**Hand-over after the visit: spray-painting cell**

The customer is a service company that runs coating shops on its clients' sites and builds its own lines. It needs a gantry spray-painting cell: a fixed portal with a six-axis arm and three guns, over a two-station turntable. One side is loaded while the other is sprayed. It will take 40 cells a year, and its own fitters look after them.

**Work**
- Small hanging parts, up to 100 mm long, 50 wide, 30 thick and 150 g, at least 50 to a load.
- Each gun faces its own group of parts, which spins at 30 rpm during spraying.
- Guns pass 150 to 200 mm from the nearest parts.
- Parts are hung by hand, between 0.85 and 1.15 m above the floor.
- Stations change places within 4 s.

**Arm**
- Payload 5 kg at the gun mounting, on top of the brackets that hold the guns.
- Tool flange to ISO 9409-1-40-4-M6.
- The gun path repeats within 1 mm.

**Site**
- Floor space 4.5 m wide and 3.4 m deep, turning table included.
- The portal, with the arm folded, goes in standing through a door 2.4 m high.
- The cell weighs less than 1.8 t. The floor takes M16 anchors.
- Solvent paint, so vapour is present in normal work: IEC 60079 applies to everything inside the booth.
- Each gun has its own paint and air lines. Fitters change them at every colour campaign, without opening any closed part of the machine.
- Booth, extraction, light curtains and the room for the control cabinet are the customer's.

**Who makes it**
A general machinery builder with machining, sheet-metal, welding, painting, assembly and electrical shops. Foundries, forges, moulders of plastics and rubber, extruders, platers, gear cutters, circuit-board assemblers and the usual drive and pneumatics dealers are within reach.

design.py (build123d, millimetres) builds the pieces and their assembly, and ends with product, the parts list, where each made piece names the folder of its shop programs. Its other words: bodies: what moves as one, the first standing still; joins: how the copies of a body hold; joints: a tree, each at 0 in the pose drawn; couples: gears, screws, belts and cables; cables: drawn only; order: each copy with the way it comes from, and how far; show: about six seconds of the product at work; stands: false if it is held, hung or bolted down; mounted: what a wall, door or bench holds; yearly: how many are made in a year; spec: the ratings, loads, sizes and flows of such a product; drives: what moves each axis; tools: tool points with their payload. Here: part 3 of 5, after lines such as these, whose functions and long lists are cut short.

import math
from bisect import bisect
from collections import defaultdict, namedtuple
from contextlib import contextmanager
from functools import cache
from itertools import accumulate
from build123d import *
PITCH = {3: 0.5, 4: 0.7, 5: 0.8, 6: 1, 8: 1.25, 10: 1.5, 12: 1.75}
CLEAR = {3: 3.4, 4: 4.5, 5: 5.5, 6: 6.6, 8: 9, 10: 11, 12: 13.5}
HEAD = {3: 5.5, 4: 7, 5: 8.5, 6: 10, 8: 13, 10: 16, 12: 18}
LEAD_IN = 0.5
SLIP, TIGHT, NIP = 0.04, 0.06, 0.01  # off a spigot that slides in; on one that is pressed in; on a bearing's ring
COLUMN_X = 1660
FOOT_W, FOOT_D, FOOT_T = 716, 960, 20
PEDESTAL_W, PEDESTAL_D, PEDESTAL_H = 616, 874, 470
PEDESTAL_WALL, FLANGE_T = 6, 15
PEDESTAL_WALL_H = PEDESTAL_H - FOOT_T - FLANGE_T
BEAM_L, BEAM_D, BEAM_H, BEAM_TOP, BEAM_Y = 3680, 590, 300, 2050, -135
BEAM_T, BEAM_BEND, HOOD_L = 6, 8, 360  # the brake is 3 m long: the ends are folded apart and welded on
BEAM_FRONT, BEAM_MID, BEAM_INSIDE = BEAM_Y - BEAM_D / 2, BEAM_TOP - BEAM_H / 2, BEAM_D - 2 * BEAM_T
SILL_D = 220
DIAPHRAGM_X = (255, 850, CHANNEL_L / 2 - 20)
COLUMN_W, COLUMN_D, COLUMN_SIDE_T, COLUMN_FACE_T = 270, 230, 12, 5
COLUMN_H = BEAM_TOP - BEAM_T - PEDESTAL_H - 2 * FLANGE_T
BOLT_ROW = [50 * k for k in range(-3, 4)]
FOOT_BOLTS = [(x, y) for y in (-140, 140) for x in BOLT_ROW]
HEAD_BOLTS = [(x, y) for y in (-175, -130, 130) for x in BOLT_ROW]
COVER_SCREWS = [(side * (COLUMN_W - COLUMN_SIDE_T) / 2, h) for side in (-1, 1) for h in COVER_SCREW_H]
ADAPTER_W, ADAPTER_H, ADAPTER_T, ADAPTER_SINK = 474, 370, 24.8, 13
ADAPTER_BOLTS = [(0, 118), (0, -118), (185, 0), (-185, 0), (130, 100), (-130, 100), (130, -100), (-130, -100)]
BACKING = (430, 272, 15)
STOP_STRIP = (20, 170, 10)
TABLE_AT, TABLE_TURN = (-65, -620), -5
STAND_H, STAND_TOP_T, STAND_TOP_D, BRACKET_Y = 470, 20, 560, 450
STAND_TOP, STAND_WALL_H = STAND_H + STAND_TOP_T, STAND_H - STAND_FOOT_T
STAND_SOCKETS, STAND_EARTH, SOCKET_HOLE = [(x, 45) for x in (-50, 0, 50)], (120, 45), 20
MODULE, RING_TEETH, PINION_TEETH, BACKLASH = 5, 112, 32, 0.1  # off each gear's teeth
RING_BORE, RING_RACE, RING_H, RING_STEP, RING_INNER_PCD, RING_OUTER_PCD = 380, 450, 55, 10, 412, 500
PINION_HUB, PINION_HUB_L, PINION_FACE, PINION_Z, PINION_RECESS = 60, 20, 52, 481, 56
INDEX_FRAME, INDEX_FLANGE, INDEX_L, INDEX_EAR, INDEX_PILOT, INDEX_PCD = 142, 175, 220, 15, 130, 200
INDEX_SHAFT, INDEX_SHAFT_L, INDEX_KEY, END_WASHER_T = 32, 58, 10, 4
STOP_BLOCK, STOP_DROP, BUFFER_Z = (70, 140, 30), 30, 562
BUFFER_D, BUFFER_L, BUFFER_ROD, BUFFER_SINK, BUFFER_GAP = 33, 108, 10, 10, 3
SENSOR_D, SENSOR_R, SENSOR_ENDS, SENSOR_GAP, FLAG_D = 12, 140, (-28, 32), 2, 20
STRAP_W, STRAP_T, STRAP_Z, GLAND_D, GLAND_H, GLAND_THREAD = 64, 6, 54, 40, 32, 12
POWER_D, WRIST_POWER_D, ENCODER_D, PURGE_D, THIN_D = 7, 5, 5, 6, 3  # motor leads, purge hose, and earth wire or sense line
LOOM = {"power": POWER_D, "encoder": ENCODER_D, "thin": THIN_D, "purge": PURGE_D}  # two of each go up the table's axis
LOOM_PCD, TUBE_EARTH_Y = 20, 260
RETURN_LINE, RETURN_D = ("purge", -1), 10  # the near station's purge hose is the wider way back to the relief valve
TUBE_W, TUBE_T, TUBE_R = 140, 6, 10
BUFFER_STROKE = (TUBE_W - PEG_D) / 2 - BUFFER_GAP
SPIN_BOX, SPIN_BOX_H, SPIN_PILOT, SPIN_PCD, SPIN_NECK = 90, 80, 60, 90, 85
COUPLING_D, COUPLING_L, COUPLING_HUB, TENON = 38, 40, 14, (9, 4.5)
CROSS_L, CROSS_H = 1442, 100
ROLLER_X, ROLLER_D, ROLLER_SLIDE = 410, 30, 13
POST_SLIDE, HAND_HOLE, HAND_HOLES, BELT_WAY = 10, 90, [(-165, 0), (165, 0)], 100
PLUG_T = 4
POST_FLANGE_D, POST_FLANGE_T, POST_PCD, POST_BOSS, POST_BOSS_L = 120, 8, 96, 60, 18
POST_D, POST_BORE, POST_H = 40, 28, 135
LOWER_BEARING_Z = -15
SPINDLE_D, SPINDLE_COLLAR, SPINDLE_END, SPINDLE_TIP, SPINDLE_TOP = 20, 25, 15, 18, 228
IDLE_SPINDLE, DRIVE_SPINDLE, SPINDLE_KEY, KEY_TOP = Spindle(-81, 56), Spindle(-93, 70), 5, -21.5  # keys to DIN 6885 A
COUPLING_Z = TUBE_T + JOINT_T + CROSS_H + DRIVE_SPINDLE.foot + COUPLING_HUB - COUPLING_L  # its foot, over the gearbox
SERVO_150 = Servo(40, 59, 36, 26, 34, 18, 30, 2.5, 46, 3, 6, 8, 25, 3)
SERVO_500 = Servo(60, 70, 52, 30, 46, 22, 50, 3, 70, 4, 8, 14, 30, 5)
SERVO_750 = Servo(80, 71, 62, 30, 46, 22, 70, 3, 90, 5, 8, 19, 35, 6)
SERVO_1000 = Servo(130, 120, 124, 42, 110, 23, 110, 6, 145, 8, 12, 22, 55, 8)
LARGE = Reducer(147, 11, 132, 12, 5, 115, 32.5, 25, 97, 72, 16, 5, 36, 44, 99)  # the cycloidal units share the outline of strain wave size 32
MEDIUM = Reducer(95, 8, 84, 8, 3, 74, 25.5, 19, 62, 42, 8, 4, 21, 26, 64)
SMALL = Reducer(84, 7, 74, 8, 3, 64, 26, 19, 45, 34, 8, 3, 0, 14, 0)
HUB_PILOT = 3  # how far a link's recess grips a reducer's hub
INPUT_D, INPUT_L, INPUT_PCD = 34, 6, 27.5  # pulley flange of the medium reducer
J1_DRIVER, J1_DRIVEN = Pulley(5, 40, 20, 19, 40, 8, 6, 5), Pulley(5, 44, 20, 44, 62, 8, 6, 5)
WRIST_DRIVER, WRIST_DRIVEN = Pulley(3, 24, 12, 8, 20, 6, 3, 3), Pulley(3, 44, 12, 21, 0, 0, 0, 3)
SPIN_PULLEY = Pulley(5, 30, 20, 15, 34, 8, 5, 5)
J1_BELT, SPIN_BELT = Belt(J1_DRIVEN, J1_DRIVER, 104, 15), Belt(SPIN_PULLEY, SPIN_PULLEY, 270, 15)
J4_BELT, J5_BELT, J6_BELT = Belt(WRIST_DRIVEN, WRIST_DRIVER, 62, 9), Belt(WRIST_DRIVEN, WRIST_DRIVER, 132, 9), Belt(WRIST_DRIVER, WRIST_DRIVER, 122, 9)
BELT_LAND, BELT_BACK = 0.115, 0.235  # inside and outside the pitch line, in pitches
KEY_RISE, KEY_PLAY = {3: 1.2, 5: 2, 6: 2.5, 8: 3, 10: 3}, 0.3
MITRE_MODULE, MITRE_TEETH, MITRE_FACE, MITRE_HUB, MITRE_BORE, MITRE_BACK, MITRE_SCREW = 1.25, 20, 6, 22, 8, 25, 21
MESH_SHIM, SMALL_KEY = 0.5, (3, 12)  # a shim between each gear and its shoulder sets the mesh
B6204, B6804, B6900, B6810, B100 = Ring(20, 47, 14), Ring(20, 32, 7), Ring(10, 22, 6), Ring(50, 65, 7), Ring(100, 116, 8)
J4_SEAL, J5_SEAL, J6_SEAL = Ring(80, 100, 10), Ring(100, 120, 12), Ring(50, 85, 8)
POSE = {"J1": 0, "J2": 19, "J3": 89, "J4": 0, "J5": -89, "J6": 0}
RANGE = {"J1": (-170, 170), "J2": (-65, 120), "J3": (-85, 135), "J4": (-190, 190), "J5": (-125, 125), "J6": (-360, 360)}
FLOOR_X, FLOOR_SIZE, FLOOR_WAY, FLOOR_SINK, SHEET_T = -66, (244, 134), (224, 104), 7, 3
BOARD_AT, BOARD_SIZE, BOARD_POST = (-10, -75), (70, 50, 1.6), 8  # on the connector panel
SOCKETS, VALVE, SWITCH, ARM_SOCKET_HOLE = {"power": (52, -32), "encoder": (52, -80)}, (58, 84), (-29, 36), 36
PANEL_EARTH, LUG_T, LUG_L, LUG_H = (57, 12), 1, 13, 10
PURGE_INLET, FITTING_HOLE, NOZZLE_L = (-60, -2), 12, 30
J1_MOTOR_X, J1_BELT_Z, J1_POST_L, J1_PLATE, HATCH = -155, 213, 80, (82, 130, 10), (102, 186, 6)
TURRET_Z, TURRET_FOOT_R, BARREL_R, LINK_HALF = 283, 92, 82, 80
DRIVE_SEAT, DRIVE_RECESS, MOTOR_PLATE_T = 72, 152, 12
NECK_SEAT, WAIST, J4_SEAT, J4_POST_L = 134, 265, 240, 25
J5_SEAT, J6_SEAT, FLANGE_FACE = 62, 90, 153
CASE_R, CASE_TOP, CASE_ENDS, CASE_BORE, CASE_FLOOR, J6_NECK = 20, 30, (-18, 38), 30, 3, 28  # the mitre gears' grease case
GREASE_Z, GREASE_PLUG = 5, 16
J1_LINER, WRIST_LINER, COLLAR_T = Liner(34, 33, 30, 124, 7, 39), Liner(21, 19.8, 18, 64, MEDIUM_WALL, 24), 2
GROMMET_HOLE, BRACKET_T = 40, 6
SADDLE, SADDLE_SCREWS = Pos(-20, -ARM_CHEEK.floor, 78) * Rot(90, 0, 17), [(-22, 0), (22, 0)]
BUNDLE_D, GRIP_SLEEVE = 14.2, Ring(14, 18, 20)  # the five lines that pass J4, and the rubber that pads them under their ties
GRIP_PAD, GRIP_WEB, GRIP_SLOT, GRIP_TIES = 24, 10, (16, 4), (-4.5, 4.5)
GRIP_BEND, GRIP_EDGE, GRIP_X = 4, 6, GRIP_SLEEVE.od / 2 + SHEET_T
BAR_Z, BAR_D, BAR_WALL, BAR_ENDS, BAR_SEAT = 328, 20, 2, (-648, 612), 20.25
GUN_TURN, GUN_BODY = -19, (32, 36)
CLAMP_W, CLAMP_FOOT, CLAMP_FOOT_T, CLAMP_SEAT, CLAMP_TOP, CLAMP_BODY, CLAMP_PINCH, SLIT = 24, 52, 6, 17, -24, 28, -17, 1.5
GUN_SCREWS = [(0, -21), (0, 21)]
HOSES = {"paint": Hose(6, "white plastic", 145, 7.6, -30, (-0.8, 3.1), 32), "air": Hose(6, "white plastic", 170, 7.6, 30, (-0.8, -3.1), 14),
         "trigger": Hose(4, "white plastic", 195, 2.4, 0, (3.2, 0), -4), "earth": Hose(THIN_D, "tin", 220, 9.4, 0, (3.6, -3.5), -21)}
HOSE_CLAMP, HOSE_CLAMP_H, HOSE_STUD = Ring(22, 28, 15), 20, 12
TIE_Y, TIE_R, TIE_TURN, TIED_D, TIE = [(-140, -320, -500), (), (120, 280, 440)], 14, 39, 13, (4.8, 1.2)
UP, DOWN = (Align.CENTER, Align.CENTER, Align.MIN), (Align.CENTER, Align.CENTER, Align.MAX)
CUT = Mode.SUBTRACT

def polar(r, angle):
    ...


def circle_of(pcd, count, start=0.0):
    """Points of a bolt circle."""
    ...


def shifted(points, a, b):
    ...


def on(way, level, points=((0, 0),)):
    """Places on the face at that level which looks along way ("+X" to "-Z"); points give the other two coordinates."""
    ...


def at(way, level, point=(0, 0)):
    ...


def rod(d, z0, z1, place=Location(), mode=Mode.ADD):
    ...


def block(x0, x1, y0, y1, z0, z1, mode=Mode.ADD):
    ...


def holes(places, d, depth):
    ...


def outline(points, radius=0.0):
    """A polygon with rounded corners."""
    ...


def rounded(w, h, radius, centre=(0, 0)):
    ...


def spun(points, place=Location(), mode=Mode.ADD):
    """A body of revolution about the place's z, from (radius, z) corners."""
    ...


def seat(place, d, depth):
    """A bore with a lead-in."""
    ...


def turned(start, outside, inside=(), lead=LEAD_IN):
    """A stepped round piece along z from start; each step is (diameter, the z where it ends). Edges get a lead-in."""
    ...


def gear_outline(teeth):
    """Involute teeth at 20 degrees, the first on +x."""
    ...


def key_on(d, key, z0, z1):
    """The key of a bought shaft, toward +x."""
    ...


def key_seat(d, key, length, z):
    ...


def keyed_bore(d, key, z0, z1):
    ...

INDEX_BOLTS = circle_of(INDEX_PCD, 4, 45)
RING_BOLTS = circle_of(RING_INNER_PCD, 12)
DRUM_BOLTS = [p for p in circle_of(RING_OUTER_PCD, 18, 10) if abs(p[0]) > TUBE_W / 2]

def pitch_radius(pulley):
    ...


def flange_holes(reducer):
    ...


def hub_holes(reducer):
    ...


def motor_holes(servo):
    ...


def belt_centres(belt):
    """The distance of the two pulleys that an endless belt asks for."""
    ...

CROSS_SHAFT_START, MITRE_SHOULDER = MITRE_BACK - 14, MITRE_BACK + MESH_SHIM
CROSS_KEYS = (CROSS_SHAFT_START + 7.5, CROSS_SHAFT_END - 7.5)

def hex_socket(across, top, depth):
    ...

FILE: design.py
def make_lip_seal(size):
    r, h, w = size.bore / 2, (size.od - size.bore) / 2, size.width
    case = [(0.93, 0), (1, 0.1), (1, 0.9), (0.93, 1), (0.72, 1), (0.72, 0.28)]
    lip = [(0.3, 0.28), (0.3, 0.9), (0.18, 0.9), (0, 0.72), (0.205, 0.28), (0.22, 0)]
    with BuildPart() as seal:
        spun([(r + a * h, b * w) for a, b in case] + [(r + a * w, b * w) for a, b in lip])
    return seal.part

def make_flinger():
    with BuildPart() as cap:
        r = SPINDLE_D / 2 - 0.75  # it is stretched onto the spindle
        spun([(r, 0.5), (POST_D / 2 - 1, 0.5), (POST_D / 2 - 1, 2), (r + 3, 7), (r, 7)])
    return cap.part


def plug_at(servo, line):
    """Where the power lead or the encoder's lead meets its plug, which looks toward the motor's tail."""
    if line == "power":
        return Pos(servo.frame / 2 + 5, 0, 4 - servo.stator)
    return Rot(0, 0, -90 * (servo is SERVO_150)) * Pos(servo.cap_d / 2 + 2.5, 0, 4 - servo.stator - servo.brake - servo.cap)


def angled_socket(servo, z, d, reach):
    """A large motor's round socket, on an elbow that looks along +y."""
    x = servo.frame / 2 + 22
    rod(d - 6, 0, 32, at("+X", x - 32, (0, z)))
    rod(d, -d / 2, reach, at("+Y", 0, (x, z)))
    holes(on("+Y", reach, [(x, z)]), d - 8, 12)


def make_servo_stator(servo):
    with BuildPart() as case:
        extrude(rounded(servo.frame, servo.frame, servo.frame / 16), -servo.stator)
        for x, y in motor_holes(servo):  # the corners are free behind the flange
            reach = HEAD[servo.m] / 2 + 1
            extrude(Pos(0, 0, -servo.ear) * rounded(4 * reach, 4 * reach, reach, (x + math.copysign(reach, x), y + math.copysign(reach, y))), -servo.stator, mode=CUT)
        holes(on("+Z", 0, motor_holes(servo)), CLEAR[servo.m], servo.ear)
        turned(0, [(servo.pilot - 0.02, servo.pilot_h)], lead=0.3)
        x, _, z = plug_at(servo, "power").position
        if servo is SERVO_1000:
            angled_socket(servo, z + 16, 36, 34)  # power and brake
        else:
            block(x - 5, x + 5, -7, 7, z, z + 16)
        rod(servo.shaft + 0.2, -servo.stator, servo.pilot_h, mode=CUT)
        rod(servo.frame / 2 + 1, 9.8 - servo.stator, -11.8, mode=CUT)
    return case.part


def make_servo_rotor(servo):
    with BuildPart() as rotor:
        rod(servo.shaft, -servo.stator - servo.brake - servo.cap / 2, servo.shaft_l)
        rod(servo.frame / 2, 10 - servo.stator, -12)
        key_on(servo.shaft, servo.key, servo.pilot_h + 2, servo.shaft_l)
    return rotor.part


def make_servo_brake(servo):
    with BuildPart() as brake:
        turned(-servo.stator - servo.brake, [(servo.brake_d, -servo.stator)], [(servo.shaft + 0.2, -servo.stator)])
        if servo is SERVO_1000:
            angled_socket(servo, -servo.stator - servo.brake / 2, 26, 44)  # encoder
    return brake.part


def make_servo_encoder(servo):
    front = -servo.stator - servo.brake
    with BuildPart() as encoder:
        turned(front - servo.cap, [(servo.cap_d, front)], lead=2)
        holes(on("+Z", front), servo.shaft + 1, servo.cap / 2 + 1)
        if servo is not SERVO_1000:
            with Locations(plug_at(servo, "encoder") * Pos(-1, 0, 0)):
                Box(8, 10, 10, align=UP)
    return encoder.part


def cam_of(size):
    return [(size.shaft, -10), ((size.shaft + size.hub) / 2, 2)]


def make_reducer_case(size):
    with BuildPart() as case:
        turned(-size.depth, [(size.body - 0.02, 0), (size.od, size.flange), (size.body, size.face - HUB_PILOT - 1)],
               [(size.shaft + 0.2, -10.2), ((size.shaft + size.hub) / 2 + 0.2, 2), (size.hub + 0.2, size.face - HUB_PILOT - 1)])
        holes(on("+Z", size.flange, flange_holes(size)), CLEAR[size.m], size.flange)
        if size.back_pcd:
            holes(on("-Z", -size.depth, circle_of(size.back_pcd, 4)), size.m, 8)
        if size is LARGE:  # pilot for a motor plate
            seat(at("-Z", -size.depth), 80, 3)
        if size is SMALL:  # the neck holds the input's bearings
            turned(MITRE_SHOULDER + 0.5 - J6_SEAT, [(J6_NECK - SLIP, 1 - size.depth)], [(size.shaft + 0.2, 1 - size.depth)], 0.3)
    return case.part


def make_reducer_hub(size):
    with BuildPart() as hub:
        turned(2.2, [(size.hub - 0.02, size.face)], [(size.shaft + 0.2, size.face)])
        holes(on("+Z", size.face, hub_holes(size)), size.hub_m, 2 * size.hub_m)
    return hub.part


def make_j1_input():
    end = TURRET_Z - J1_BELT_Z + J1_DRIVEN.width / 2
    with BuildPart() as shaft:  # it leaves on the hub's side
        turned(4 - LARGE.depth, [*cam_of(LARGE), (LARGE.shaft, end)], [(LARGE.bore, end)])
        key_on(LARGE.shaft, J1_DRIVEN.key, end - 28, end - 1)
        rod(LARGE.bore, 0, end, mode=CUT)
    return shaft.part


def make_keyed_input(servo):
    face = -LARGE.depth - MOTOR_PLATE_T
    with BuildPart() as shaft:
        turned(face + 6, [*cam_of(LARGE), (LARGE.shaft, LARGE.face - 1)])
        keyed_bore(servo.shaft, servo.key, face, face + servo.shaft_l + 1)
    return shaft.part


def make_flanged_input():
    end = -MEDIUM.depth - INPUT_L
    with BuildPart() as shaft:
        turned(end, [(INPUT_D, -MEDIUM.depth - 0.4), *cam_of(MEDIUM), (MEDIUM.shaft, MEDIUM.face - 1)], [(MEDIUM.bore, MEDIUM.face - 1)], 0.3)
        holes(on("-Z", end, circle_of(INPUT_PCD, 4)), 3, 5)
    return shaft.part


def make_j6_input():
    with BuildPart() as shaft:
        turned(CROSS_SHAFT_START - J6_SEAT, [(MITRE_BORE, MITRE_SHOULDER - J6_SEAT), *cam_of(SMALL), (SMALL.shaft, SMALL.face - 1)], lead=0.3)
        key_seat(MITRE_BORE, *SMALL_KEY, CROSS_KEYS[0] - J6_SEAT)
    return shaft.part


def make_pulley(size):
    """Its teeth are centred on z = 0, its hub lies below, and a groove and the set screw are on +x."""
    half, p = size.width / 2, size.pitch
    r = pitch_radius(size) - BELT_LAND * p
    with BuildPart() as pulley:
        with BuildSketch():
            Circle(r)
            with PolarLocations(r - 0.1 * p, size.teeth):
                Circle(0.33 * p, mode=CUT)
        extrude(amount=half - 1, both=True)
        for z in (-half, half - 1):
            rod(2 * r + 4.5, z, z + 1)
        if size.hub:
            rod(size.hub, -half - size.hub_l, -half)
            holes(on("+X", size.hub / 2, [(0, -half - size.hub_l / 2)]), size.m, size.hub / 2)
        else:
            holes(on("+Z", half, circle_of(INPUT_PCD, 4)), CLEAR[size.m], size.width)
        keyed_bore(size.bore, size.key, -half - size.hub_l, half)
    return pulley.part


def make_belt(belt):
    """Round its first pulley at the origin and its second on +x."""
    r1, r2, centres, p = pitch_radius(belt.first), pitch_radius(belt.second), belt_centres(belt), belt.first.pitch
    leave = math.degrees(math.acos((r1 - r2) / centres))
    wrap, run = r1 * math.radians(180 - leave), centres * math.sin(math.radians(leave))

    def point(s, h):  # s along the upper half of the pitch line, h outside it
        if s < wrap:
            return Vector(polar(r1 + h, 180 - math.degrees(s / r1)))
        if s < wrap + run:
            return Vector(polar(r1 + h, leave)) + Vector(polar(s - wrap, leave - 90))
        return Vector(centres, 0) + Vector(polar(r2 + h, leave - math.degrees((s - wrap - run) / r2)))
    tooth = [(-0.28, -BELT_LAND + 0.005), (-0.14, -0.48), (0.14, -0.48), (0.28, -BELT_LAND + 0.005)]
    upper = [point((k + u) * p, h * p) for k in range(belt.teeth // 2 + 1) for u, h in tooth][2:-2]
    a, b = point(wrap, BELT_BACK * p), point(wrap + run, BELT_BACK * p)
    with BuildPart() as loop:
        with BuildLine() as back:
            Line(a, b)
            ThreePointArc(b, (centres + r2 + BELT_BACK * p, 0), (b.X, -b.Y))
            Line((b.X, -b.Y), (a.X, -a.Y))
            ThreePointArc((a.X, -a.Y), (-r1 - BELT_BACK * p, 0), a)
        teeth = Wire.make_polygon(upper + [Vector(v.X, -v.Y) for v in upper[::-1]])
        extrude(Pos(0, 0, -belt.width / 2) * Face(back.wire(), [teeth]), belt.width, dir=(0, 0, 1), clean=False)
    return loop.part


def make_roller_stud():
    with BuildPart() as stud:
        turned(-72, [(20, -68), (15, -14), (22, -TUBE_T)])
        holes(on("+Z", -TUBE_T), 8, 13)
    return stud.part


def make_roller():
    with BuildPart() as roller:
        turned(-67.8, [(ROLLER_D, -14.2)], [(15.1, -14.2)])
    return roller.part


def make_mitre_gear():
    """The apex of its pitch cone is the origin; a tooth, the keyway and the set screw are on +x."""
    m, r = MITRE_MODULE, MITRE_MODULE * MITRE_TEETH / 2
    toe, root = 1 - MITRE_FACE / (r * math.sqrt(2)), 1.25 * m / math.sqrt(2)
    flank = [(1.02 * m, -1.5 * m), (0.95 * m, -0.7 * m), (0.73 * m, 0), (0.33 * m, m)]
    heel = Plane((r, 0, r), (0, -1, 0), (1, 0, 1))
    corners = [heel.from_local_coords(p) for p in flank + [(-u, v) for u, v in flank[::-1]]]
    tooth = Solid.make_loft([Wire.make_polygon([c * f for c in corners]) for f in (0.99, toe + 0.01)], ruled=True)
    with BuildPart() as gear:
        spun([(0, toe * (r + root) + 1), (toe * (r - root) - 1, toe * (r + root) + 1), (toe * (r - root), toe * (r + root)), (r - root, r + root),
              (MITRE_HUB / 2, 2 * r - MITRE_HUB / 2), (MITRE_HUB / 2, MITRE_BACK), (0, MITRE_BACK)])
        with PolarLocations(0, MITRE_TEETH):
            add(tooth)
        keyed_bore(MITRE_BORE, SMALL_KEY[0], 0, MITRE_BACK)
        holes(on("+X", MITRE_HUB / 2, [(0, MITRE_SCREW)]), 4, MITRE_HUB / 2)
    return gear.part


def make_grease_nipple():
    with BuildPart() as nipple:  # DIN 71412 A
        spun([(0, -5), (3, -5), (3, 3), (2.2, 3), (2.2, 5), (3.2, 7), (2, 10), (0, 10)])
        with BuildSketch():
            RegularPolygon(3.5, 6, major_radius=False)
        extrude(amount=3)
    return nipple.part


def make_screw_plug():
    with BuildPart() as plug:  # DIN 906
        rod(GREASE_PLUG, -8, 0)
        hex_socket(8, 0, 4)
    return plug.part


def make_slewing_inner():
    with BuildPart() as ring:
        turned(0, [(RING_RACE - 0.2, 26), (RING_RACE + 12, 38), (RING_RACE - 0.2, RING_H)], [(RING_BORE, RING_H)], 1)
        holes(on("+Z", RING_H, RING_BOLTS), HEAD[10] + 2, 11)
        holes(on("+Z", RING_H, RING_BOLTS), CLEAR[10], RING_H)
    return ring.part


def make_slewing_gear():
    with BuildPart() as ring:
        extrude(Pos(0, 0, RING_STEP) * gear_outline(RING_TEETH), RING_H, dir=(0, 0, 1))
        rod(RING_RACE, 0, RING_STEP + RING_H, mode=CUT)
        rod(RING_RACE + 12.2, 25.9, 38.1, mode=CUT)
        holes(on("+Z", RING_STEP + RING_H, DRUM_BOLTS), 10, 22)
    return ring.part


INDEX_TIP = PINION_Z - STAND_H + INDEX_SHAFT_L
INPUT_RACE = (20, 32)  # the bearing of a gearbox's input, from the motor's face


def make_index_gearbox():
    with BuildPart() as case:
        extrude(rounded(INDEX_FLANGE, INDEX_FLANGE, 10), -INDEX_EAR)
        extrude(rounded(INDEX_FRAME, INDEX_FRAME, 25), -INDEX_L)
        turned(-1, [(INDEX_PILOT - 0.04, 8)])
        extrude(Pos(0, 0, -INDEX_L) * rounded(INDEX_FLANGE, INDEX_FLANGE, 25), 55)
        holes(on("+Z", 0, INDEX_BOLTS), 10, INDEX_EAR)
        holes(on("-Z", -INDEX_L, motor_holes(SERVO_1000)), SERVO_1000.m, 16)
        seat(at("-Z", -INDEX_L), SERVO_1000.pilot, SERVO_1000.pilot_h + 1)
        rod(50.2, -INDEX_L, 10, mode=CUT)
        rod(58.2, INPUT_RACE[0] - 0.2, INPUT_RACE[1] + 0.2, Pos(0, 0, -INDEX_L), CUT)
        rod(100.2, -110.2, -29.8, mode=CUT)
    return case.part


def make_index_output():
    with BuildPart() as shaft:
        turned(-110, [(100, -30), (50, INDEX_TIP - INDEX_SHAFT_L), (INDEX_SHAFT, INDEX_TIP)])
        holes(on("-Z", -110), 50.2, 20)  # the sun's place in the carrier
        key_on(INDEX_SHAFT, INDEX_KEY, INDEX_TIP - INDEX_SHAFT_L + 4, INDEX_TIP - 4)
        holes(on("+Z", INDEX_TIP), 10, 22)
    return shaft.part


def make_gearbox_input(servo, d, length):
    """A gearbox's input sleeve, from the motor's face."""
    with BuildPart() as sleeve:
        turned(servo.pilot_h + 2, [(d, INPUT_RACE[0]), (d + 8, INPUT_RACE[1]), (d, length)])
        keyed_bore(servo.shaft, servo.key, 0, servo.shaft_l + 1)
    return sleeve.part


SPIN_MOTOR = at("+Y", -SPIN_NECK, (0, -SPIN_BOX_H / 2))


def make_spin_gearbox():
    with BuildPart() as case:
        extrude(rounded(SPIN_BOX, SPIN_BOX, 6), -SPIN_BOX_H)
        extrude(SPIN_MOTOR * rounded(SERVO_500.frame + 2, SERVO_500.frame + 2, 4), SPIN_NECK - SPIN_BOX / 2)
        turned(0, [(SPIN_PILOT - 0.1, 4)])
        holes(on("+Z", 0, circle_of(SPIN_PCD, 4, 45)), 6, 12)
        holes([SPIN_MOTOR * p for p in on("-Z", 0, motor_holes(SERVO_500))], SERVO_500.m, 10)
        rod(SERVO_500.pilot, 0, SERVO_500.pilot_h + 1, SPIN_MOTOR, CUT)
        rod(28.2, 0, SPIN_NECK, SPIN_MOTOR, CUT)
        rod(36.2, INPUT_RACE[0] - 0.2, INPUT_RACE[1] + 0.2, SPIN_MOTOR, CUT)
        rod(35.2, -SPIN_BOX_H, 4, mode=CUT)
        rod(70.2, -55.2, -24.8, mode=CUT)
    return case.part


def make_spin_output():
    end = COUPLING_Z + COUPLING_HUB
    with BuildPart() as shaft:
        turned(-SPIN_BOX_H, [(35, -55), (70, -25), (35, 4), (SPINDLE_D, COUPLING_Z), (SPINDLE_END, end)])
        key_on(SPINDLE_END, SPINDLE_KEY, COUPLING_Z, end - LEAD_IN)
    return shaft.part


COUPLING_SCREW = (0, COUPLING_HUB / 2)


def make_coupling_hub():
    w, h = TENON
    with BuildPart() as hub:
        rod(COUPLING_D, 0, COUPLING_HUB + h)
        block(w / 2, COUPLING_D, -COUPLING_D, COUPLING_D, COUPLING_HUB, COUPLING_L, CUT)
        block(-COUPLING_D, -w / 2, -COUPLING_D, COUPLING_D, COUPLING_HUB, COUPLING_L, CUT)
        keyed_bore(SPINDLE_END, SPINDLE_KEY, 0, COUPLING_L)
        holes(on("+X", COUPLING_D / 2, [COUPLING_SCREW]), 5, COUPLING_D / 2)
    return hub.part


def make_coupling_disc():
    w, low = (TENON[0] + SLIP) / 2, COUPLING_HUB + TENON[1]
    with BuildPart() as disc:  # it lies on the lower hub's tenon, and leaves the upper hub room to float
        rod(COUPLING_D, COUPLING_HUB + 0.2, COUPLING_L - COUPLING_HUB - 1)
        block(-COUPLING_D, COUPLING_D, -w, w, 0, low, CUT)
        block(-w, w, -COUPLING_D, COUPLING_D, COUPLING_L - low - 1, COUPLING_L, CUT)
    return disc.part


def make_earthing_ring():
    with BuildPart() as ring:  # without its carbon fibres, which brush the spindle
        turned(-POST_BOSS_L, [(B6204.od - 6 + TIGHT, LOWER_BEARING_Z - 0.5)], [(SPINDLE_D + 0.5, LOWER_BEARING_Z - 0.5)], 0.3)
    return ring.part


def make_crossbeam_plug():
    with BuildPart() as plug:
        extrude(rounded(TUBE_W, CROSS_H, TUBE_R), PLUG_T)
        extrude(rounded(TUBE_W - 2 * TUBE_T, CROSS_H - 2 * TUBE_T, TUBE_R - TUBE_T), -15)
        extrude(rounded(TUBE_W - 2 * TUBE_T - 6, CROSS_H - 2 * TUBE_T - 6, 2), -15, mode=CUT)
    return plug.part


def make_bar_plug():
    with BuildPart() as plug:
        turned(-8, [(BAR_D - 2 * BAR_WALL + TIGHT, 0), (BAR_D, 3)])
    return plug.part


def make_hand_hole_plug():
    with BuildPart() as plug:
        turned(-TUBE_T - 4, [(HAND_HOLE + TIGHT, 0), (HAND_HOLE + 6, 2)])
        rod(HAND_HOLE - 4, -TUBE_T - 4, 0, mode=CUT)
    return plug.part


def in_loom(line, side):
    """Where a line of the far station (side 1) or the near one (side -1) passes a gland; the return hose takes the middle.
    The other seven lie evenly round it, the far purge hose on the line of symmetry, so that a gland fits either way up."""
    return (0, 0) if (line, side) == RETURN_LINE else polar(LOOM_PCD / 2, side * 360 * (list(LOOM).index(line) + 0.5) / (2 * len(LOOM) - 1))


def loom_d(line, side):
    return RETURN_D if (line, side) == RETURN_LINE else LOOM[line]


def make_cable_gland():
    with BuildPart() as gland:
        turned(-GLAND_THREAD, [(GLAND_D, 0), (GLAND_D + 3, GLAND_H)])
        with BuildSketch():
            RegularPolygon(GLAND_D / 2 + 3, 6, major_radius=False)
        extrude(amount=6)
        for line in LOOM:
            for side in (-1, 1):
                holes(on("+Z", GLAND_H, [in_loom(line, side)]), loom_d(line, side) + 0.2, GLAND_H + GLAND_THREAD)
    return gland.part


def make_grommet():
    with BuildPart() as grommet:
        turned(-3, [(GROMMET_HOLE + 4, 0), (GROMMET_HOLE, BRACKET_T), (GROMMET_HOLE + 8, BRACKET_T + 3)], [(J1_LINER.bore, BRACKET_T + 3)])
    return grommet.part


def make_cable_clamp():
    with BuildPart() as saddle:
        block(-27, 27, -5, 5, 0, 3)
        block(-17, 17, -5, 5, 0, 27)
        block(-14, 14, -5, 5, 10.5, 24.5, CUT)
        holes(on("+Z", 3, SADDLE_SCREWS), CLEAR[4], 3)
    return saddle.part


def make_harness_tie():
    (w, t), r = TIE, GRIP_SLEEVE.od / 2
    corner = Vector(-GRIP_X, GRIP_WEB / 2)
    x, y = polar(r, math.degrees(math.atan2(corner.Y, corner.X) - math.acos(r / corner.length)))
    with BuildSketch() as eye:  # round the sleeve at the origin and the bracket's web on -x
        Circle(r)
        add(outline([(x, y), (corner.X, corner.Y), (corner.X, -corner.Y), (x, -y)]))
    with BuildPart() as tie:
        with BuildSketch():
            offset(eye.sketch, t)
            add(eye.sketch, mode=CUT)
        extrude(amount=w / 2, both=True)
        block(r + t / 2, r + 5, -4, 4, -4, 4)
    return tie.part


def make_buffer():
    with BuildPart() as buffer:  # from the stop block's face, with its lock nut
        turned(BUFFER_SINK, [(BUFFER_D, BUFFER_SINK + BUFFER_L)])
        with BuildSketch(Plane.XY.offset(STOP_BLOCK[2])):
            RegularPolygon(20, 6, major_radius=False)
        extrude(amount=6.5)
        holes(on("-Z", BUFFER_SINK), BUFFER_ROD, 75)
    return buffer.part


def make_buffer_rod():
    with BuildPart() as plunger:
        turned(-BUFFER_STROKE, [(25, BUFFER_SINK - 1 - BUFFER_STROKE), (BUFFER_ROD, BUFFER_SINK + 25)])
    return plunger.part


def make_sensor():
    with BuildPart() as sensor:  # it is set and locked from under the deck
        rod(SENSOR_D, *SENSOR_ENDS)
        with BuildSketch():
            RegularPolygon(8.5, 6, major_radius=False)
        extrude(amount=-4)
    return sensor.part


def panel_socket(hole, collar, shell, contacts):
    with BuildPart() as socket:
        turned(-16, [(hole, 0), (collar, 5), (shell, 32)])
        holes(on("-Z", -16), hole - 4, 2)
        holes(on("+Z", 32), shell - 5, 16)
        with Locations(*on("+Z", 16, contacts)):
            Cylinder(0.5, 10, align=UP)
        block(shell / 2 - 4, shell / 2 - 2, -1, 1, 16, 30)  # coding key
    return socket.part


def make_socket():
    return panel_socket(SOCKET_HOLE, 32, 26, circle_of(13, 10))


def make_arm_socket():
    return panel_socket(ARM_SOCKET_HOLE, 44, 38, [*circle_of(26, 18), *circle_of(17.5, 12), *circle_of(9, 6), (0, 0)])


def make_earth_lug():
    with BuildPart() as lug:
        with BuildSketch():
            Circle(6)
            SlotCenterPoint((LUG_L / 2, 0), (LUG_L, 0), 6)
            Circle(3.2, mode=CUT)
        extrude(amount=LUG_T)
        rod(5, 0, LUG_H, Pos(LUG_L, 0))
        holes(on("+Z", LUG_H, [(LUG_L, 0)]), 3.2, 7)
    return lug.part


def make_relief_valve():
    with BuildPart() as valve:
        turned(-16, [(SOCKET_HOLE, 0), (44, 10), (30, 14), (12, 26)])
        holes(on("-Z", -16), RETURN_D, 24)
        holes(on("+X", 22, [(0, 5)]), 5, 44)  # vents
        holes(on("+Z", 26), 8, 8)  # the flow switch's socket
    return valve.part


def make_pressure_switch():
    with BuildPart() as switch:
        turned(-14, [(FITTING_HOLE, 0), (24, 14), (12, 26)])
        holes(on("-Z", -14), THIN_D, 12)
        holes(on("+Z", 26), 8, 8)  # socket
    return switch.part


def make_purge_nozzle(hose):
    d = hose + 6
    with BuildPart() as nozzle:
        turned(0, [(d, NOZZLE_L)])
        holes(on("-Z", 0), 4, 9)
        holes(on("+Z", NOZZLE_L), hose, 19)
        holes(on("+X", d / 2, [(0, NOZZLE_L / 2 - 1)]), hose - 1, d)
    return nozzle.part


def make_fitting(hose):
    with BuildPart() as fitting:
        turned(-14, [(FITTING_HOLE, 0), (17, 5), (12, 16)], [(hose, 16)])
    return fitting.part


def make_panel_nut(d):
    with BuildPart() as nut:
        with BuildSketch():
            RegularPolygon(d / 2 + 2, 6, major_radius=False)
            Circle(d / 2, mode=CUT)
        extrude(amount=4)
    return nut.part


ELBOW_AXIS, ELBOW_REACH = 13, 21


def make_gun_elbow(hose):
    with BuildPart() as elbow:  # its mouth looks along +x
        with BuildSketch():
            RegularPolygon(4.5, 6, major_radius=False)
        extrude(amount=5)
        rod(6, -4, ELBOW_AXIS)
        rod(hose + 6.5, -5, ELBOW_REACH, at("+X", 0, (0, ELBOW_AXIS)))
        holes(on("+X", ELBOW_REACH, [(0, ELBOW_AXIS)]), hose, ELBOW_REACH + 2)
        holes(on("-Z", -4), 3, ELBOW_AXIS + 4)
    return elbow.part


def make_hose_clamp():
    bore, d, w = HOSE_CLAMP
    with BuildPart() as clamp:  # the hoses pass along y
        with BuildSketch():
            RegularPolygon(5, 6, major_radius=False)
        extrude(amount=HOSE_CLAMP_H)
        rod(6, -HOSE_STUD, 0)
        rod(d, -w / 2, w / 2, at("+Y", 0, (0, HOSE_CLAMP_H)))
        block(-d / 2 - 4, d / 2 + 4, 2 - w / 2, w / 2 - 2, HOSE_CLAMP_H - 2, HOSE_CLAMP_H + 2)  # hinge and lock
        rod(bore, -w, w, at("+Y", 0, (0, HOSE_CLAMP_H)), CUT)
    return clamp.part


def make_cable_tie():
    w, t = TIE
    leave = math.degrees(math.acos((BAR_D - TIED_D) / 2 / TIE_R))
    with BuildPart() as tie:  # round the bar at the origin and the hoses on +x
        with BuildSketch():
            for grown, mode in ((t, Mode.ADD), (0, CUT)):
                Circle(BAR_D / 2 + grown, mode=mode)
                with Locations((TIE_R, 0)):
                    Circle(TIED_D / 2 + grown, mode=mode)
                (x0, y0), (x1, y1) = polar(BAR_D / 2 + grown, leave), polar(TIED_D / 2 + grown, leave)
                Polygon((x0, -y0), (TIE_R + x1, -y1), (TIE_R + x1, y1), (x0, y0), align=None, mode=mode)
        extrude(amount=w / 2, both=True)
        block(TIE_R + TIED_D / 2 + t / 2, TIE_R + TIED_D / 2 + 5, -4, 4, -4, 4)
    return tie.part


GUN_AXIS, GUN_BELLY = Pos(CLAMP_SEAT + GUN_BODY[0] / 2, 0, 0), CLAMP_SEAT + GUN_BODY[0]
GUN_PORTS = {line: at("+X", GUN_BELLY, (0, hose.port)) for line, hose in HOSES.items()}


def make_gun():
    with BuildPart() as gun:
        extrude(GUN_AXIS * Pos(0, 0, -28) * rounded(*GUN_BODY, 4), 68)
        spun([(0, -52), (7, -52), (7, -42), (13, -40), (13, 52), (9, 58), (9, 86), (0, 86)], GUN_AXIS)  # needle stop, piston cap and fluid head
        rod(10, 0, 12, at("-X", CLAMP_SEAT, (0, 33)))  # fan adjuster
        holes(on("-X", CLAMP_SEAT, GUN_SCREWS), 4, 8)
        holes(GUN_PORTS.values(), 6, 10)
        rod(1.2, 0, 86, GUN_AXIS, CUT)
    return gun.part


def make_air_cap():
    with BuildPart() as cap:
        spun([(9, 78), (14, 78), (14, 92), (10, 97), (1, 97), (1, 86), (9, 86)], GUN_AXIS)
        for y in (-8, 8):  # horns
            rod(6, 92, 104, GUN_AXIS * Pos(0, y))
    return cap.part


# ================================================================ parts list
STEEL, SHEET, SHAFT, STAINLESS = "mild steel S235", "steel DC01", "steel C45", "stainless steel 304"
ALU, ALU_SHEET, CAST = "aluminium 6061-T6", "aluminium 5052-H32", "aluminium A356"
WHITE, ORANGE, GREY, BLUE, SLATE = "#fbfbfb paint", "#e8720a paint", "#a6b0b8 paint", "#1e88ff paint", "#6886b0 paint"
PIECES = {}


def made(material, finish, *names):
    for name in names:
        PIECES[name] = {"folder": name.lower().replace(" ", "_"), "material": material, "finish": finish}


def bought(name, sold_as, material, finish, grams, threads=(), **more):
    PIECES[name] = {"bought": sold_as, "material": material, "finish": finish, "grams": grams, **({"threads": list(threads)} if threads else {}), **more}


def threads(places, m, depth, male=False, pitch=None):
    return [{"male": male, "d": m, "pitch": pitch or PITCH[m], "from": p.position, "to": (p * Pos(0, 0, -depth)).position} for p in places]


made(STEEL, WHITE, "Pedestal foot", "Pedestal side", "Pedestal end", "Pedestal top", "Column foot", "Column head", "Column back", "Column cover",
     "Column stiffener", "Beam channel", "Beam hood", "Beam floor", "Beam sill", "Beam end", "Diaphragm", "Backing plate", "Joint ring")
made(STEEL, "#dfe8ff paint", "Column side")
made(STEEL, "#dbc7d4 paint", "Adapter plate", "Stop strip")
made(STEEL, GREY, "Stand foot", "Stand side", "Door side", "Stand front", "Stand back", "Stand top", "Foot gusset", "Top gusset", "Stop peg", "Cable strap")
made(SHEET, GREY, "Pinion guard", "Stand door")
made(SHEET, "#8a8c94 paint", "Arm cap")
made(STEEL, ORANGE, "Drum floor", "Drum shell", "Drum lid", "Drum tube", "Drum flange", "Sensor flag", "Arm flange", "Swing arm", "Stop block", "Cap frame")
made(STEEL, "#dcd6da paint", "Crossbeam")
made(SHEET, BLUE, "Box tray", "Box back")
made(STEEL, SLATE, "Post flange")
made(SHAFT, SLATE, "Post tube")
made(STAINLESS, SLATE, "Wheel", "Wheel hub", "Spoke rib", "Hook")
made(STAINLESS, "stainless steel", "Spindle", "Drive spindle", "Hose plate")
made("alloy steel 42CrMo4", "blackened steel", "Pinion")
made(SHAFT, "blackened steel", "Cross shaft")
made(SHAFT, "nickel", "Tool flange")
made(STEEL, "zinc steel", "J4 motor plate", "Wrist motor plate", "Base floor")
made(CAST, WHITE, "Base", "Turret", "Elbow", "Neck", "Forearm", "Wrist", "Arm cover", "Wrist cover")
made(ALU, WHITE, "Drive cheek", "Cable cheek", "Bridge", "J5 cheek", "J6 cheek", "Nose", "Tool holder", "Stem")
made(ALU, "aluminium", "J1 motor plate", "Harness bracket", "J2 motor plate", "J3 motor plate", "Trunnion", "J5 spacer", "Quill", "Gear case", "J1 liner", "Wrist liner", "Gun clamp")
made(ALU, "#d00a0a paint", "Gun bar")
made(ALU_SHEET, WHITE, "Connector panel", "Elbow hatch", "Forearm lid")
made(ALU_SHEET, "#bca8c0 paint", "Motor hatch")
made("foam", "light grey rubber", "Floor gasket", "Panel gasket", "Arm gasket", "Elbow gasket", "Forearm gasket", "Wrist gasket", "Cap gasket")  # cross-linked polyethylene
made("FR4", "green plastic", "Backup board")
made(ALU_SHEET, "aluminium", "Elbow bracket", "Forearm bracket")

SERVOS = {150: SERVO_150, 500: SERVO_500, 750: SERVO_750, 1000: SERVO_1000}
for watts, torque, grams in ((150, 0.48, 800), (500, 1.59, 1800), (750, 2.39, 3000), (1000, 4.77, 8000)):
    sold_as = f"AC servo motor {watts} W, 200 V, {torque} N m, frame {SERVOS[watts].frame}, with 24 V spring brake and absolute encoder" + ", flameproof Ex db IIB T4" * (watts == 1000)
    casing = "#dcdcf6 paint" if watts == 1000 else "black paint"
    bought(f"Stator {watts} W", sold_as, "laminated silicon steel", casing, 0.55 * grams)
    bought(f"Rotor {watts} W", sold_as, "alloy steel", "bright steel", 0.22 * grams)
    bought(f"Brake {watts} W", sold_as, "alloy steel", casing if watts == 1000 else "zinc steel", 0.19 * grams)
    bought(f"Encoder {watts} W", sold_as, "aluminium", casing if watts == 1000 else "dark red paint", 0.04 * grams)
for joint, size, grams, sold_as in (
        ("J1", LARGE, 4400, "cycloidal reducer, sealed hollow unit 147 on angular-contact bearings, 120 to 1, 245 N m, bore 36"),
        ("J2", LARGE, 4400, "cycloidal reducer, sealed unit 147 on angular-contact bearings, 137 to 1, 245 N m, keyed input 19"),
        ("J3", LARGE, 3600, "strain wave reducer, sealed unit 32 on crossed rollers, 160 to 1, 178 N m, keyed input 14"),
        ("Wrist", MEDIUM, 1330, "strain wave reducer, sealed hollow unit 20 on crossed rollers, 50 to 1, 33 N m, bore 21"),
        ("J6", SMALL, 940, "strain wave reducer, sealed unit 17 on crossed rollers, 50 to 1, 16 N m, keyed input shaft 8")):
    bought(f"{joint} reducer case", sold_as, "alloy steel", "grey steel", 0.68 * grams, threads(on("-Z", -size.depth, circle_of(size.back_pcd, 4)), size.m, 8) if size.back_pcd else ())
    bought(f"{joint} reducer hub", sold_as, "bearing steel", "bright steel", 0.22 * grams, threads(on("+Z", size.face, hub_holes(size)), size.hub_m, 2 * size.hub_m))
    bought(f"{joint} reducer input", sold_as, "alloy steel", "bright steel", 0.1 * grams, threads(on("-Z", -size.depth - INPUT_L, circle_of(INPUT_PCD, 4)), 3, 5) if size is MEDIUM else ())
for name, size, grams in (("J1 driver", J1_DRIVER, 160), ("J1 driven", J1_DRIVEN, 140), ("Wrist driver", WRIST_DRIVER, 14), ("Wrist driven", WRIST_DRIVEN, 29), ("Spin", SPIN_PULLEY, 95)):
    bought(f"{name} pulley", f"timing pulley HTD {size.pitch}M, {size.teeth} teeth, bore {size.bore}", "aluminium 6061", "aluminium", grams,
           threads(on("+X", size.hub / 2, [(0, -(size.width + size.hub_l) / 2)]), size.m, (size.hub - size.bore) / 2) if size.hub else ())
for name, belt in (("J1", J1_BELT), ("J4", J4_BELT), ("J5", J5_BELT), ("J6", J6_BELT), ("Spin", SPIN_BELT)):
    length = belt.teeth * belt.first.pitch
    bought(f"{name} belt", f"timing belt round-tooth {belt.first.pitch} mm, {belt.width} wide, endless, {length} long, {belt.teeth} teeth, antistatic",
           "rubber", "black rubber", round(length * belt.width * belt.first.pitch / 1470), flexible=True)
for name, sold_as, grams in (("6204", "sealed ball bearing 6204-2RS, 20 x 47 x 14", 106), ("6804", "sealed ball bearing 6804-2RS, 20 x 32 x 7", 18), ("6900", "sealed ball bearing 6900-2RS, 10 x 22 x 6", 10),
                             ("6810", "sealed thin section bearing 50 x 65 x 7, radial, 6.1 kN", 52), ("100", "sealed thin section bearing 100 x 116 x 8, four-point, 9.4 kN", 130)):
    bought(f"Bearing {name} inner", sold_as, "bearing steel", "ground steel", 0.35 * grams)
    bought(f"Bearing {name} outer", sold_as, "bearing steel", "ground steel", 0.65 * grams)
for name, size, colour, grams in (("J4", J4_SEAL, "black", 55), ("J5", J5_SEAL, "black", 80), ("J6", J6_SEAL, "white", 50)):
    bought(f"{name} seal", "rotary shaft seal {} x {} x {}, type A, FKM".format(*size), "rubber FKM", f"{colour} rubber", grams)
SLEWING_RING = "slewing ring, sealed four-point ball bearing 380 x 570 x 65, outside gear module 5, 112 teeth"
bought("Slewing inner", SLEWING_RING, "alloy steel", "bright steel", 19000)
bought("Slewing gear", SLEWING_RING, "alloy steel", "#e2e0f4 paint", 35000, threads(on("+Z", RING_STEP + RING_H, DRUM_BOLTS), 10, 22))
INDEX_GEARBOX = "planetary gearbox 142, 40 to 1, 400 N m, keyed input 22"
bought("Index gearbox", INDEX_GEARBOX, "alloy steel", "#d6d4d0 paint", 13000,
       threads(on("-Z", -INDEX_L, motor_holes(SERVO_1000)), SERVO_1000.m, 16) + threads(on("+Z", 0, INDEX_BOLTS), 10, INDEX_EAR))
bought("Index output", INDEX_GEARBOX, "alloy steel", "bright steel", 4500, threads(on("+Z", INDEX_TIP), 10, 22))
bought("Index input", INDEX_GEARBOX, "alloy steel", "bright steel", 900)
SPIN_GEARBOX = "right-angle gearbox 90, 20 to 1, 40 N m, keyed input 14, sealed and keyed output shaft 15"
bought("Spin gearbox", SPIN_GEARBOX, "aluminium", "aluminium", 1400,
       threads(on("+Z", 0, circle_of(SPIN_PCD, 4, 45)), 6, 12) + threads([SPIN_MOTOR * p for p in on("-Z", 0, motor_holes(SERVO_500))], SERVO_500.m, 10))
bought("Spin output", SPIN_GEARBOX, "alloy steel", "bright steel", 1100)
bought("Spin input", SPIN_GEARBOX, "alloy steel", "bright steel", 180)
bought("Mitre gear", "mitre gear module 1.25, 20 teeth, bore 8 with keyway, hardened", "hardened steel", "blackened steel", 37, threads(on("+X", MITRE_HUB / 2, [(0, MITRE_SCREW)]), 4, 6))
bought("Mesh shim", "shim ring DIN988 8 x 14 x 0.5", STAINLESS, "stainless steel", 0.4)
bought("Grease nipple", "grease nipple DIN71412 A M6", STAINLESS, "stainless steel", 3, threads(on("+Z", 0), 6, 5, True))
bought("Screw plug", "screw plug DIN906 M16 x 1.5", "aluminium", WHITE, 4, threads(on("+Z", 0), GREASE_PLUG, 8, True, 1.5))
bought("J4 sleeve", "seal wear sleeve 78 x 80 x 10, hardened and plunge-ground", "stainless steel 420", "ground steel", 20)
bought("Stop pin", "hardened dowel pin 12 x 40, steel, ground 0.04 oversize", "hardened steel", "ground steel", 35)
bought("Turret pin", "hardened dowel pin 14 x 45, steel, ground 0.04 oversize", "hardened steel", "ground steel", 54)
bought("Stop sleeve", "polyurethane buffer sleeve 12 x 22 x 18, 90 Shore A", "TPU", "white rubber", 6)
bought("Roller stud", "belt guide roller 30 x 54 on needle bearings, M8", "alloy steel", "zinc steel", 100, threads(on("+Z", -TUBE_T), 8, 13))
bought("Roller", "belt guide roller 30 x 54 on needle bearings, M8", "aluminium", "aluminium", 80)
bought("Key", "parallel key DIN6885 A 5 x 5 x 56, steel C45", SHAFT, "bright steel", 11)
bought("Long key", "parallel key DIN6885 A 5 x 5 x 70, steel C45", SHAFT, "bright steel", 14)

bought("Small key", "parallel key DIN6885 A 3 x 3 x 12, steel C45", SHAFT, "bright steel", 0.8)
OLDHAM = "of an Oldham coupling 38 x 40, 28 N m, for 1 of offset and 3 degrees of tilt"
bought("Coupling hub", f"keyed hub, bore 15, {OLDHAM}", STAINLESS, "stainless steel", 110, threads(on("+X", COUPLING_D / 2, [COUPLING_SCREW]), 5, (COUPLING_D - SPINDLE_END) / 2))
bought("Coupling disc", f"self-lubricating disc {OLDHAM}", "phosphor bronze", "bronze", 80)
bought("Earthing ring", "shaft earthing ring 20 x 41 x 2.5 with carbon-fibre brush", "aluminium", "aluminium", 6)
bought("End washer", "shaft end washer 11 x 48 x 4", STEEL, "zinc steel", 54)
bought("Shim ring", "shim ring DIN988 4 x 8 x 1", STAINLESS, "stainless steel", 0.3)
bought("Circlip", "external circlip DIN471 10 x 1", "spring steel", "blackened steel", 0.4, flexible=True)
bought("Flinger", "flinger cap seal for shaft 20, FKM", "rubber FKM", "#6886b0 plastic", 6)
bought("Crossbeam plug", "ribbed tube plug 140 x 100, wall 6", "LDPE", "#d0d0cc plastic", 75)
bought("Bar plug", "ribbed tube plug 20, wall 2", "LDPE", "#d00a0a plastic", 2)
bought("Hand hole plug", "ribbed blanking plug for a hole of 90", "LDPE", "#d0d0cc plastic", 18)
bought("Hose clamp", "hinged clamp 22 with rubber lining, stud M6 x 12", "aluminium", WHITE, 14, threads(on("+Z", 0), 6, HOSE_STUD, True))
bought("Cable tie", "cable tie 4.8 x 160", "PA6", "#d00a0a plastic", 1, flexible=True)
bought("Cable gland", "cable gland M40 x 1.5 with a sealing insert for eight lines", "brass", "nickel", 170, threads(on("+Z", 0), GLAND_D, GLAND_THREAD, True, 1.5))
bought("Gland nut", "panel nut M40 x 1.5", "brass", "nickel", 14, threads(on("+Z", 4), GLAND_D, 4, pitch=1.5))
bought("Grommet", "cable grommet for a hole of 40 in a wall of 6, bore 30", "rubber NBR", "black rubber", 11)
bought("Cable clamp", "flat cable clamp 28 x 14, two screws M4", "PA6", "black plastic", 7)
bought("Harness sleeve", "slit rubber cable sleeve 14 x 18 x 20", "rubber NBR", "black rubber", 2.5)
bought("Harness tie", "cable tie 4.8 x 160, heat-stabilised", "PA6", "black plastic", 1, flexible=True)
PIECES["Clinch stud M4x12"] = {"bought": "STUD M4x12", "finish": "zinc steel"}
PIECES["Lock nut M4"] = {"bought": "ISO10511 M4", "finish": "zinc steel"}
ABSORBER = "hydraulic shock absorber M33 x 1.5, stroke 48, 400 J"  # the loaded table brings 260 J at full speed, and the drive's peak 110 J more: 9 kN
bought("Buffer", ABSORBER, "alloy steel", "blackened steel", 500, threads(on("-Z", BUFFER_SINK), BUFFER_D, BUFFER_L, True, 1.5))
bought("Buffer rod", ABSORBER, "alloy steel", "bright steel", 80)
bought("Sensor", "inductive proximity sensor M12 x 1, NAMUR, Ex i, range 4", "brass", "nickel", 30, threads(on("-Z", 0), SENSOR_D, SENSOR_ENDS[1], True, 1))
bought("Socket", "circular hybrid connector M23, flameproof, keyed, panel, front mount M20, 630 V, 20 A", "zinc die casting", "dark grey paint", 70, threads(on("+Z", 0), SOCKET_HOLE, 16, True, 1.5))
bought("Arm socket", "circular connector, 37 contacts of 13 A, flameproof, keyed, panel, front mount M36, 600 V", "aluminium", "dark grey paint", 100, threads(on("+Z", 0), ARM_SOCKET_HOLE, 16, True, 1.5))
bought("Arm socket nut", "panel nut M36 x 1.5", "brass", "nickel", 12, threads(on("+Z", 4), ARM_SOCKET_HOLE, 4, pitch=1.5))
bought("Earth lug", "angled ring terminal M6, 2.5 mm2, for the earth wire", "copper", "tin", 2)
bought("Earth nut", "serrated nut M6 for an earth stud", "brass", "nickel", 2, threads(on("+Z", 4), 6, 4))
bought("Relief valve", "purge relief valve M20, 50 mbar, push-in 10, with flow switch Ex i and M12 socket", "aluminium", "dark grey paint", 60, threads(on("+Z", 0), SOCKET_HOLE, 16, True, 1.5))
bought("Pressure switch", "pressure switch 5 mbar, Ex i, bulkhead M12 x 1, push-in 3, with M12 socket", "aluminium", "dark grey paint", 25, threads(on("+Z", 0), FITTING_HOLE, 14, True, 1))
bought("Purge nozzle", "air diffuser, push-in 6, with a tapped foot M4", "brass", "nickel", 20, threads(on("-Z", 0), 4, 9))
bought("Purge intake", "air intake, push-in 10, with a tapped foot M4", "brass", "nickel", 33, threads(on("-Z", 0), 4, 9))
for fitting, elbow, d in (("Fitting", "Gun elbow", 6), ("Trigger fitting", "Trigger elbow", 4)):
    bought(fitting, f"push-in bulkhead fitting M12 x 1 for tube {d}, FFKM seals, 10 bar", STAINLESS, "stainless steel", 20, threads(on("+Z", 0), FITTING_HOLE, 14, True, 1))
    bought(elbow, f"push-in swivel elbow M6 for tube {d}, FFKM seals, 10 bar", STAINLESS, "stainless steel", 2 * d + 2, threads(on("+Z", 0), 6, 4, True))
bought("Socket nut", "panel nut M20 x 1.5", "brass", "nickel", 7, threads(on("+Z", 4), SOCKET_HOLE, 4, pitch=1.5))
bought("Fitting nut", "panel nut M12 x 1", "brass", "nickel", 4, threads(on("+Z", 4), FITTING_HOLE, 4, pitch=1))
bought("J1 post", "hexagon standoff M6 x 80, 10 across flats, steel", STEEL, "zinc steel", 48, threads([at("+Z", J1_POST_L), at("-Z", 0)], 6, 15))
bought("J4 post", "male-female hexagon standoff M3 x 25 + 6, 5.5 across flats, steel", STEEL, "zinc steel", 5, threads(on("+Z", J4_POST_L), 3, 7.5) + threads(on("+Z", 0), 3, 6, True))
bought("Board post", "board spacer, tapped through M3, 8 high, brass", "brass", "brass", 1.3, threads(on("+Z", BOARD_POST), 3, BOARD_POST))
SPRAY_GUN = "compact automatic air spray gun with M6 ports for paint, air and trigger and an earth screw, nozzle 0.8, 80 l/min of air, 6 bar"
bought("Gun", SPRAY_GUN, "aluminium", "#e8e8e8 paint", 440,
       threads(on("-X", CLAMP_SEAT, GUN_SCREWS), 4, 8) + threads(GUN_PORTS.values(), 6, 10) + threads([GUN_AXIS * Pos(0, 0, 86)], 18, 8, True, 1))
bought("Air cap", SPRAY_GUN, "brass", "#eef070 paint", 60, threads([GUN_AXIS * at("-Z", 78)], 18, 8, pitch=1))


# ================================================================ where each copy goes, in the order of assembly
PLACES, BODIES, JOINS, JOINTS, COUPLES, DRIVES, ORDER = defaultdict(list), defaultdict(list, frame=[]), [], [], [], [], []
BENCHES = [ORDER]
FLIP, BACK = Rot(180, 0, 0), (0, 0, -1)


def heading(place, way=(0, 0, 1)):
    return (place * Pos(*way)).position - place.position


def add_copy(piece, place, body):
    PLACES[piece].append(place)
    BODIES[body].append(f"{piece}-{len(PLACES[piece])}")
    return BODIES[body][-1]


def step(names, place, way=(0, 0, 1), travel=150, path=None):
    """These go in together, from that way of the place."""
    BENCHES[-1].append({"put": list(names), **({"path": [heading(place, move) for move in path]} if path else {"from": heading(place, way), "travel": travel})})


def join(kind, copy, *others):
    JOINS.extend([copy, other, kind] for other in others)


def put(piece, place, body="frame", way=(0, 0, 1), travel=150, weld=(), press=()):
    copy = add_copy(piece, place, body)
    step([copy], place, way, travel)
    join("weld", copy, *weld)  # MAG on steel, TIG on stainless
    join("press", copy, *press)
    return copy


def screws(standard, size, frame, places, body="frame", travel=60, path=None):
    """All go in with threadlocker, which also seals those that reach into the arm; the reducers' are class 12.9."""
    piece = {"ISO4762": "Cap screw", "ISO7380": "Button screw", "ISO4026": "Set screw"}[standard] + " " + size
    PIECES[piece] = {"bought": f"{standard} {size}", "finish": "zinc steel"}
    step([add_copy(piece, frame * p, body) for p in places], frame * places[0], travel=travel, path=path)


def dowels(size, frame, places, body, into):
    PIECES[f"Dowel {size}"] = {"bought": f"ISO2338 {size}"}
    return [put(f"Dowel {size}", frame * p, body, travel=40, press=[into]) for p in places]


def gasket(name, place, points, body="frame"):
    """A gasket, and the shim rings that sit in its holes."""
    put(f"{name} gasket", place, body)
    step([add_copy("Shim ring", place * Pos(*point), body) for point in points], place)


def earth_stud(place, wall, length, body="frame"):
    """A screw through a wall's bare spot, with the earth wire's lug and a nut on the inner face."""
    screws("ISO7380", f"M6x{length}", place, on("-Z", -wall), body)
    put("Earth lug", place, body, travel=30)
    put("Earth nut", place * Pos(0, 0, LUG_T), body, travel=30)


def bulkhead(piece, nut, place, wall, body="frame"):
    """A piece that goes through a wall, and its nut behind."""
    put(piece, place, body, travel=60)
    put(nut, place * Pos(0, 0, -wall) * FLIP, body, travel=30)


def purge_nozzle(piece, place, body):
    """It is screwed to the inner face of a lid, and holds the end of a purge hose."""
    put(piece, place, body)
    screws("ISO7380", "M4x10", place, on("-Z", -SHEET_T), body)


@contextmanager
def aside(name, place=Location(), way=(0, 0, 1), travel=300, path=None):
    """What is built on a bench, and then goes in as one."""
    BENCHES.append([])
    yield
    steps = BENCHES.pop()
    BENCHES[-1].append({"group": name, "steps": steps})
    step([f"@{name}"], place, way, travel, path)


def hinge(name, carrier, body, place, way=(0, 0, 1), **more):
    JOINTS.append({"name": name, "type": "hinge", "on": carrier, "moves": body, "at": place.position, "axis": heading(place, way), **more})


def arm_axis(name, carrier, body, place, way=(0, 0, 1)):
    hinge(name, carrier, body, place, way, range=[end - POSE[name] for end in RANGE[name]])


def drive(joint, motor, rated, peak, speed, **more):
    DRIVES.append({"joint": joint, "by": list(motor[:2]), "rated": rated, "peak": peak, "speed": speed, "brake": True, **more})


def bearing(name, place, inner_body, outer_body, way=(0, 0, 1), travel=150):
    rings = add_copy(f"Bearing {name} inner", place, inner_body), add_copy(f"Bearing {name} outer", place, outer_body)
    step(rings, place, way, travel)
    return rings


def servo(watts, place, body, rotor_body, turn=0.0, way=BACK, path=None):
    """Stator, rotor, brake and encoder; turn sets the shaft's key."""
    parts = [add_copy(f"Stator {watts} W", place, body), add_copy(f"Rotor {watts} W", place * Rot(0, 0, turn), rotor_body),
             add_copy(f"Brake {watts} W", place, body), add_copy(f"Encoder {watts} W", place, body)]
    step(parts, place, way, path=path)
    return parts


def servo_screws(watts, length, place, body):
    size = SERVOS[watts]
    screws("ISO4762", f"M{size.m}x{length}", place, on("-Z", -size.ear, motor_holes(size)), body, 220)


def reducer(name, place, case_body, hub_body, input_body, way=(0, 0, 1), turn=0.0, hub_turn=0.0):
    parts = [add_copy(f"{name} reducer case", place, case_body), add_copy(f"{name} reducer hub", place * Rot(0, 0, hub_turn), hub_body),
             add_copy(f"{name} reducer input", place * Rot(0, 0, turn), input_body)]
    step(parts, place, way)
    return parts


def geared(follows, joint, ratio, *between):
    COUPLES.append({"follows": follows, "drive": joint, "ratio": ratio, "between": list(between), "unit": True})


def pulley(name, size, place, body, way=(0, 0, 1), travel=200):
    """A pulley with its set screw, which bears on the shaft's key."""
    copy, length = put(f"{name} pulley", place, body, way, travel), 6 if size.m > 3 else 5
    screws("ISO4026", f"M{size.m}x{length}", place, on("+X", size.bore / 2 + KEY_RISE[size.key] + length, [(0, -(size.width + size.hub_l) / 2)]), body, 30)
    return copy


def coupling_hub(place, body):
    hub = put("Coupling hub", place, body)
    screws("ISO4026", "M5x8", place, on("+X", SPINDLE_END / 2 + KEY_RISE[SPINDLE_KEY] + 8, [COUPLING_SCREW]), body, 30)
    return hub


def belt_round(name, place, body, follows, leads, *pulleys):
    copy = add_copy(f"{name} belt", place, body)
    BENCHES[-1].append({"put": [copy], "in_place": "wound"})  # an endless belt is slipped over its slackened pulleys
    COUPLES.append({"follows": follows, "drive": leads, "between": list(pulleys), "belt": copy})
    return copy


def standing(origin, x_dir, z_dir):
    return Location(Plane(origin, x_dir, z_dir))


# ---------------------------------------------------------------- portal
for side, hand in ((-1, "left"), (1, "right")):
    leg = Pos(side * COLUMN_X, 0, 0)
    with aside(f"{hand} pedestal"):
        foot, middle = put("Pedestal foot", leg), FOOT_T + PEDESTAL_WALL_H / 2
        walls = [put("Pedestal side", leg * Rot(0, 0, a) * at("+X", PEDESTAL_W / 2 - PEDESTAL_WALL, (0, middle)), weld=[foot]) for a in (0, 180)]
        walls += [put("Pedestal end", leg * Rot(0, 0, a) * at("+X", depth / 2 - PEDESTAL_WALL, (0, middle)), travel=400, weld=[foot, *walls])
                  for depth in (COLUMN_D, PEDESTAL_D) for a in (90, 270)]  # the inner pair are webs under the column
        put("Pedestal top", leg * Pos(0, 0, PEDESTAL_H - FLANGE_T), weld=walls)
    column = leg * Pos(0, 0, PEDESTAL_H + FLANGE_T)
    with aside(f"{hand} column"):
        foot = put("Column foot", leg * Pos(0, 0, PEDESTAL_H))
        walls = [put("Column side", column * at("+X", s * (COLUMN_W - COLUMN_SIDE_T) / 2 - COLUMN_SIDE_T / 2), way=(0, 0, s), weld=[foot]) for s in (-1, 1)]
        for turn in (0, 180):
            put("Column stiffener", column * Rot(0, 0, turn) * at("-Y", COLUMN_D / 2 - COLUMN_FACE_T), way=BACK, weld=[foot, *walls])
        walls.append(put("Column back", column * at("-Y", COLUMN_D / 2), way=BACK, weld=[foot, *walls]))
        put("Column head", column * Pos(0, 0, COLUMN_H), weld=walls)
    cover = column * at("-Y", COLUMN_FACE_T - COLUMN_D / 2)
    put("Column cover", cover)
    screws("ISO4762", "M5x12", cover, on("+Z", COLUMN_FACE_T, COVER_SCREWS))
    for row in (FOOT_BOLTS[:len(BOLT_ROW)], FOOT_BOLTS[len(BOLT_ROW):]):
        screws("ISO4762", "M10x30", column, on("+Z", 0, row))
BEAM, BEAM_FACE = Pos(0, BEAM_Y, BEAM_TOP), at("-Y", BEAM_FRONT, (0, BEAM_MID))
with aside("beam", travel=400):
    channel = put("Beam channel", BEAM)
    put("Backing plate", BEAM_FACE * Pos(0, 0, -BEAM_T - BACKING[2]), way=(0, -1, 0), travel=350, weld=[channel])
    for x in (s * x for x in DIAPHRAGM_X for s in (-1, 1)):
        put("Diaphragm", BEAM * at("+X", x - BEAM_T / 2), way=(0, -1, 0), travel=350, weld=[channel])
    floor = put("Beam floor", BEAM * Pos(0, 0, -BEAM_H), way=BACK, weld=[channel])
    for side in (-1, 1):
        hood = put("Beam hood", BEAM * Pos(side * COLUMN_X, 0, 0), way=(side, 0, 0), weld=[channel])
        put("Beam end", BEAM * at("+X", side * (BEAM_L - BEAM_T) / 2 - BEAM_T / 2), way=(0, 0, side), weld=[hood])
        put("Beam sill", BEAM * Pos(side * (COLUMN_X - BEAM_T / 2), (SILL_D - BEAM_INSIDE) / 2, -BEAM_H), way=BACK, weld=[hood, floor])
    put("Stop strip", BEAM_FACE * Pos(-(ADAPTER_W + STOP_STRIP[0]) / 2, 0, 0), weld=[channel])
screws("ISO7380", "M10x20", Location(), on("+Z", BEAM_TOP, shifted(HEAD_BOLTS, -COLUMN_X, 0) + shifted(HEAD_BOLTS, COLUMN_X, 0)))
adapter = put("Adapter plate", BEAM_FACE)
screws("ISO4762", "M12x35", BEAM_FACE, on("+Z", ADAPTER_T - ADAPTER_SINK, ADAPTER_BOLTS))

# ---------------------------------------------------------------- stand and index drive
STAND = Pos(*TABLE_AT)
TABLE = STAND * Rot(0, 0, TABLE_TURN)
DECK = STAND * Pos(0, 0, STAND_TOP)
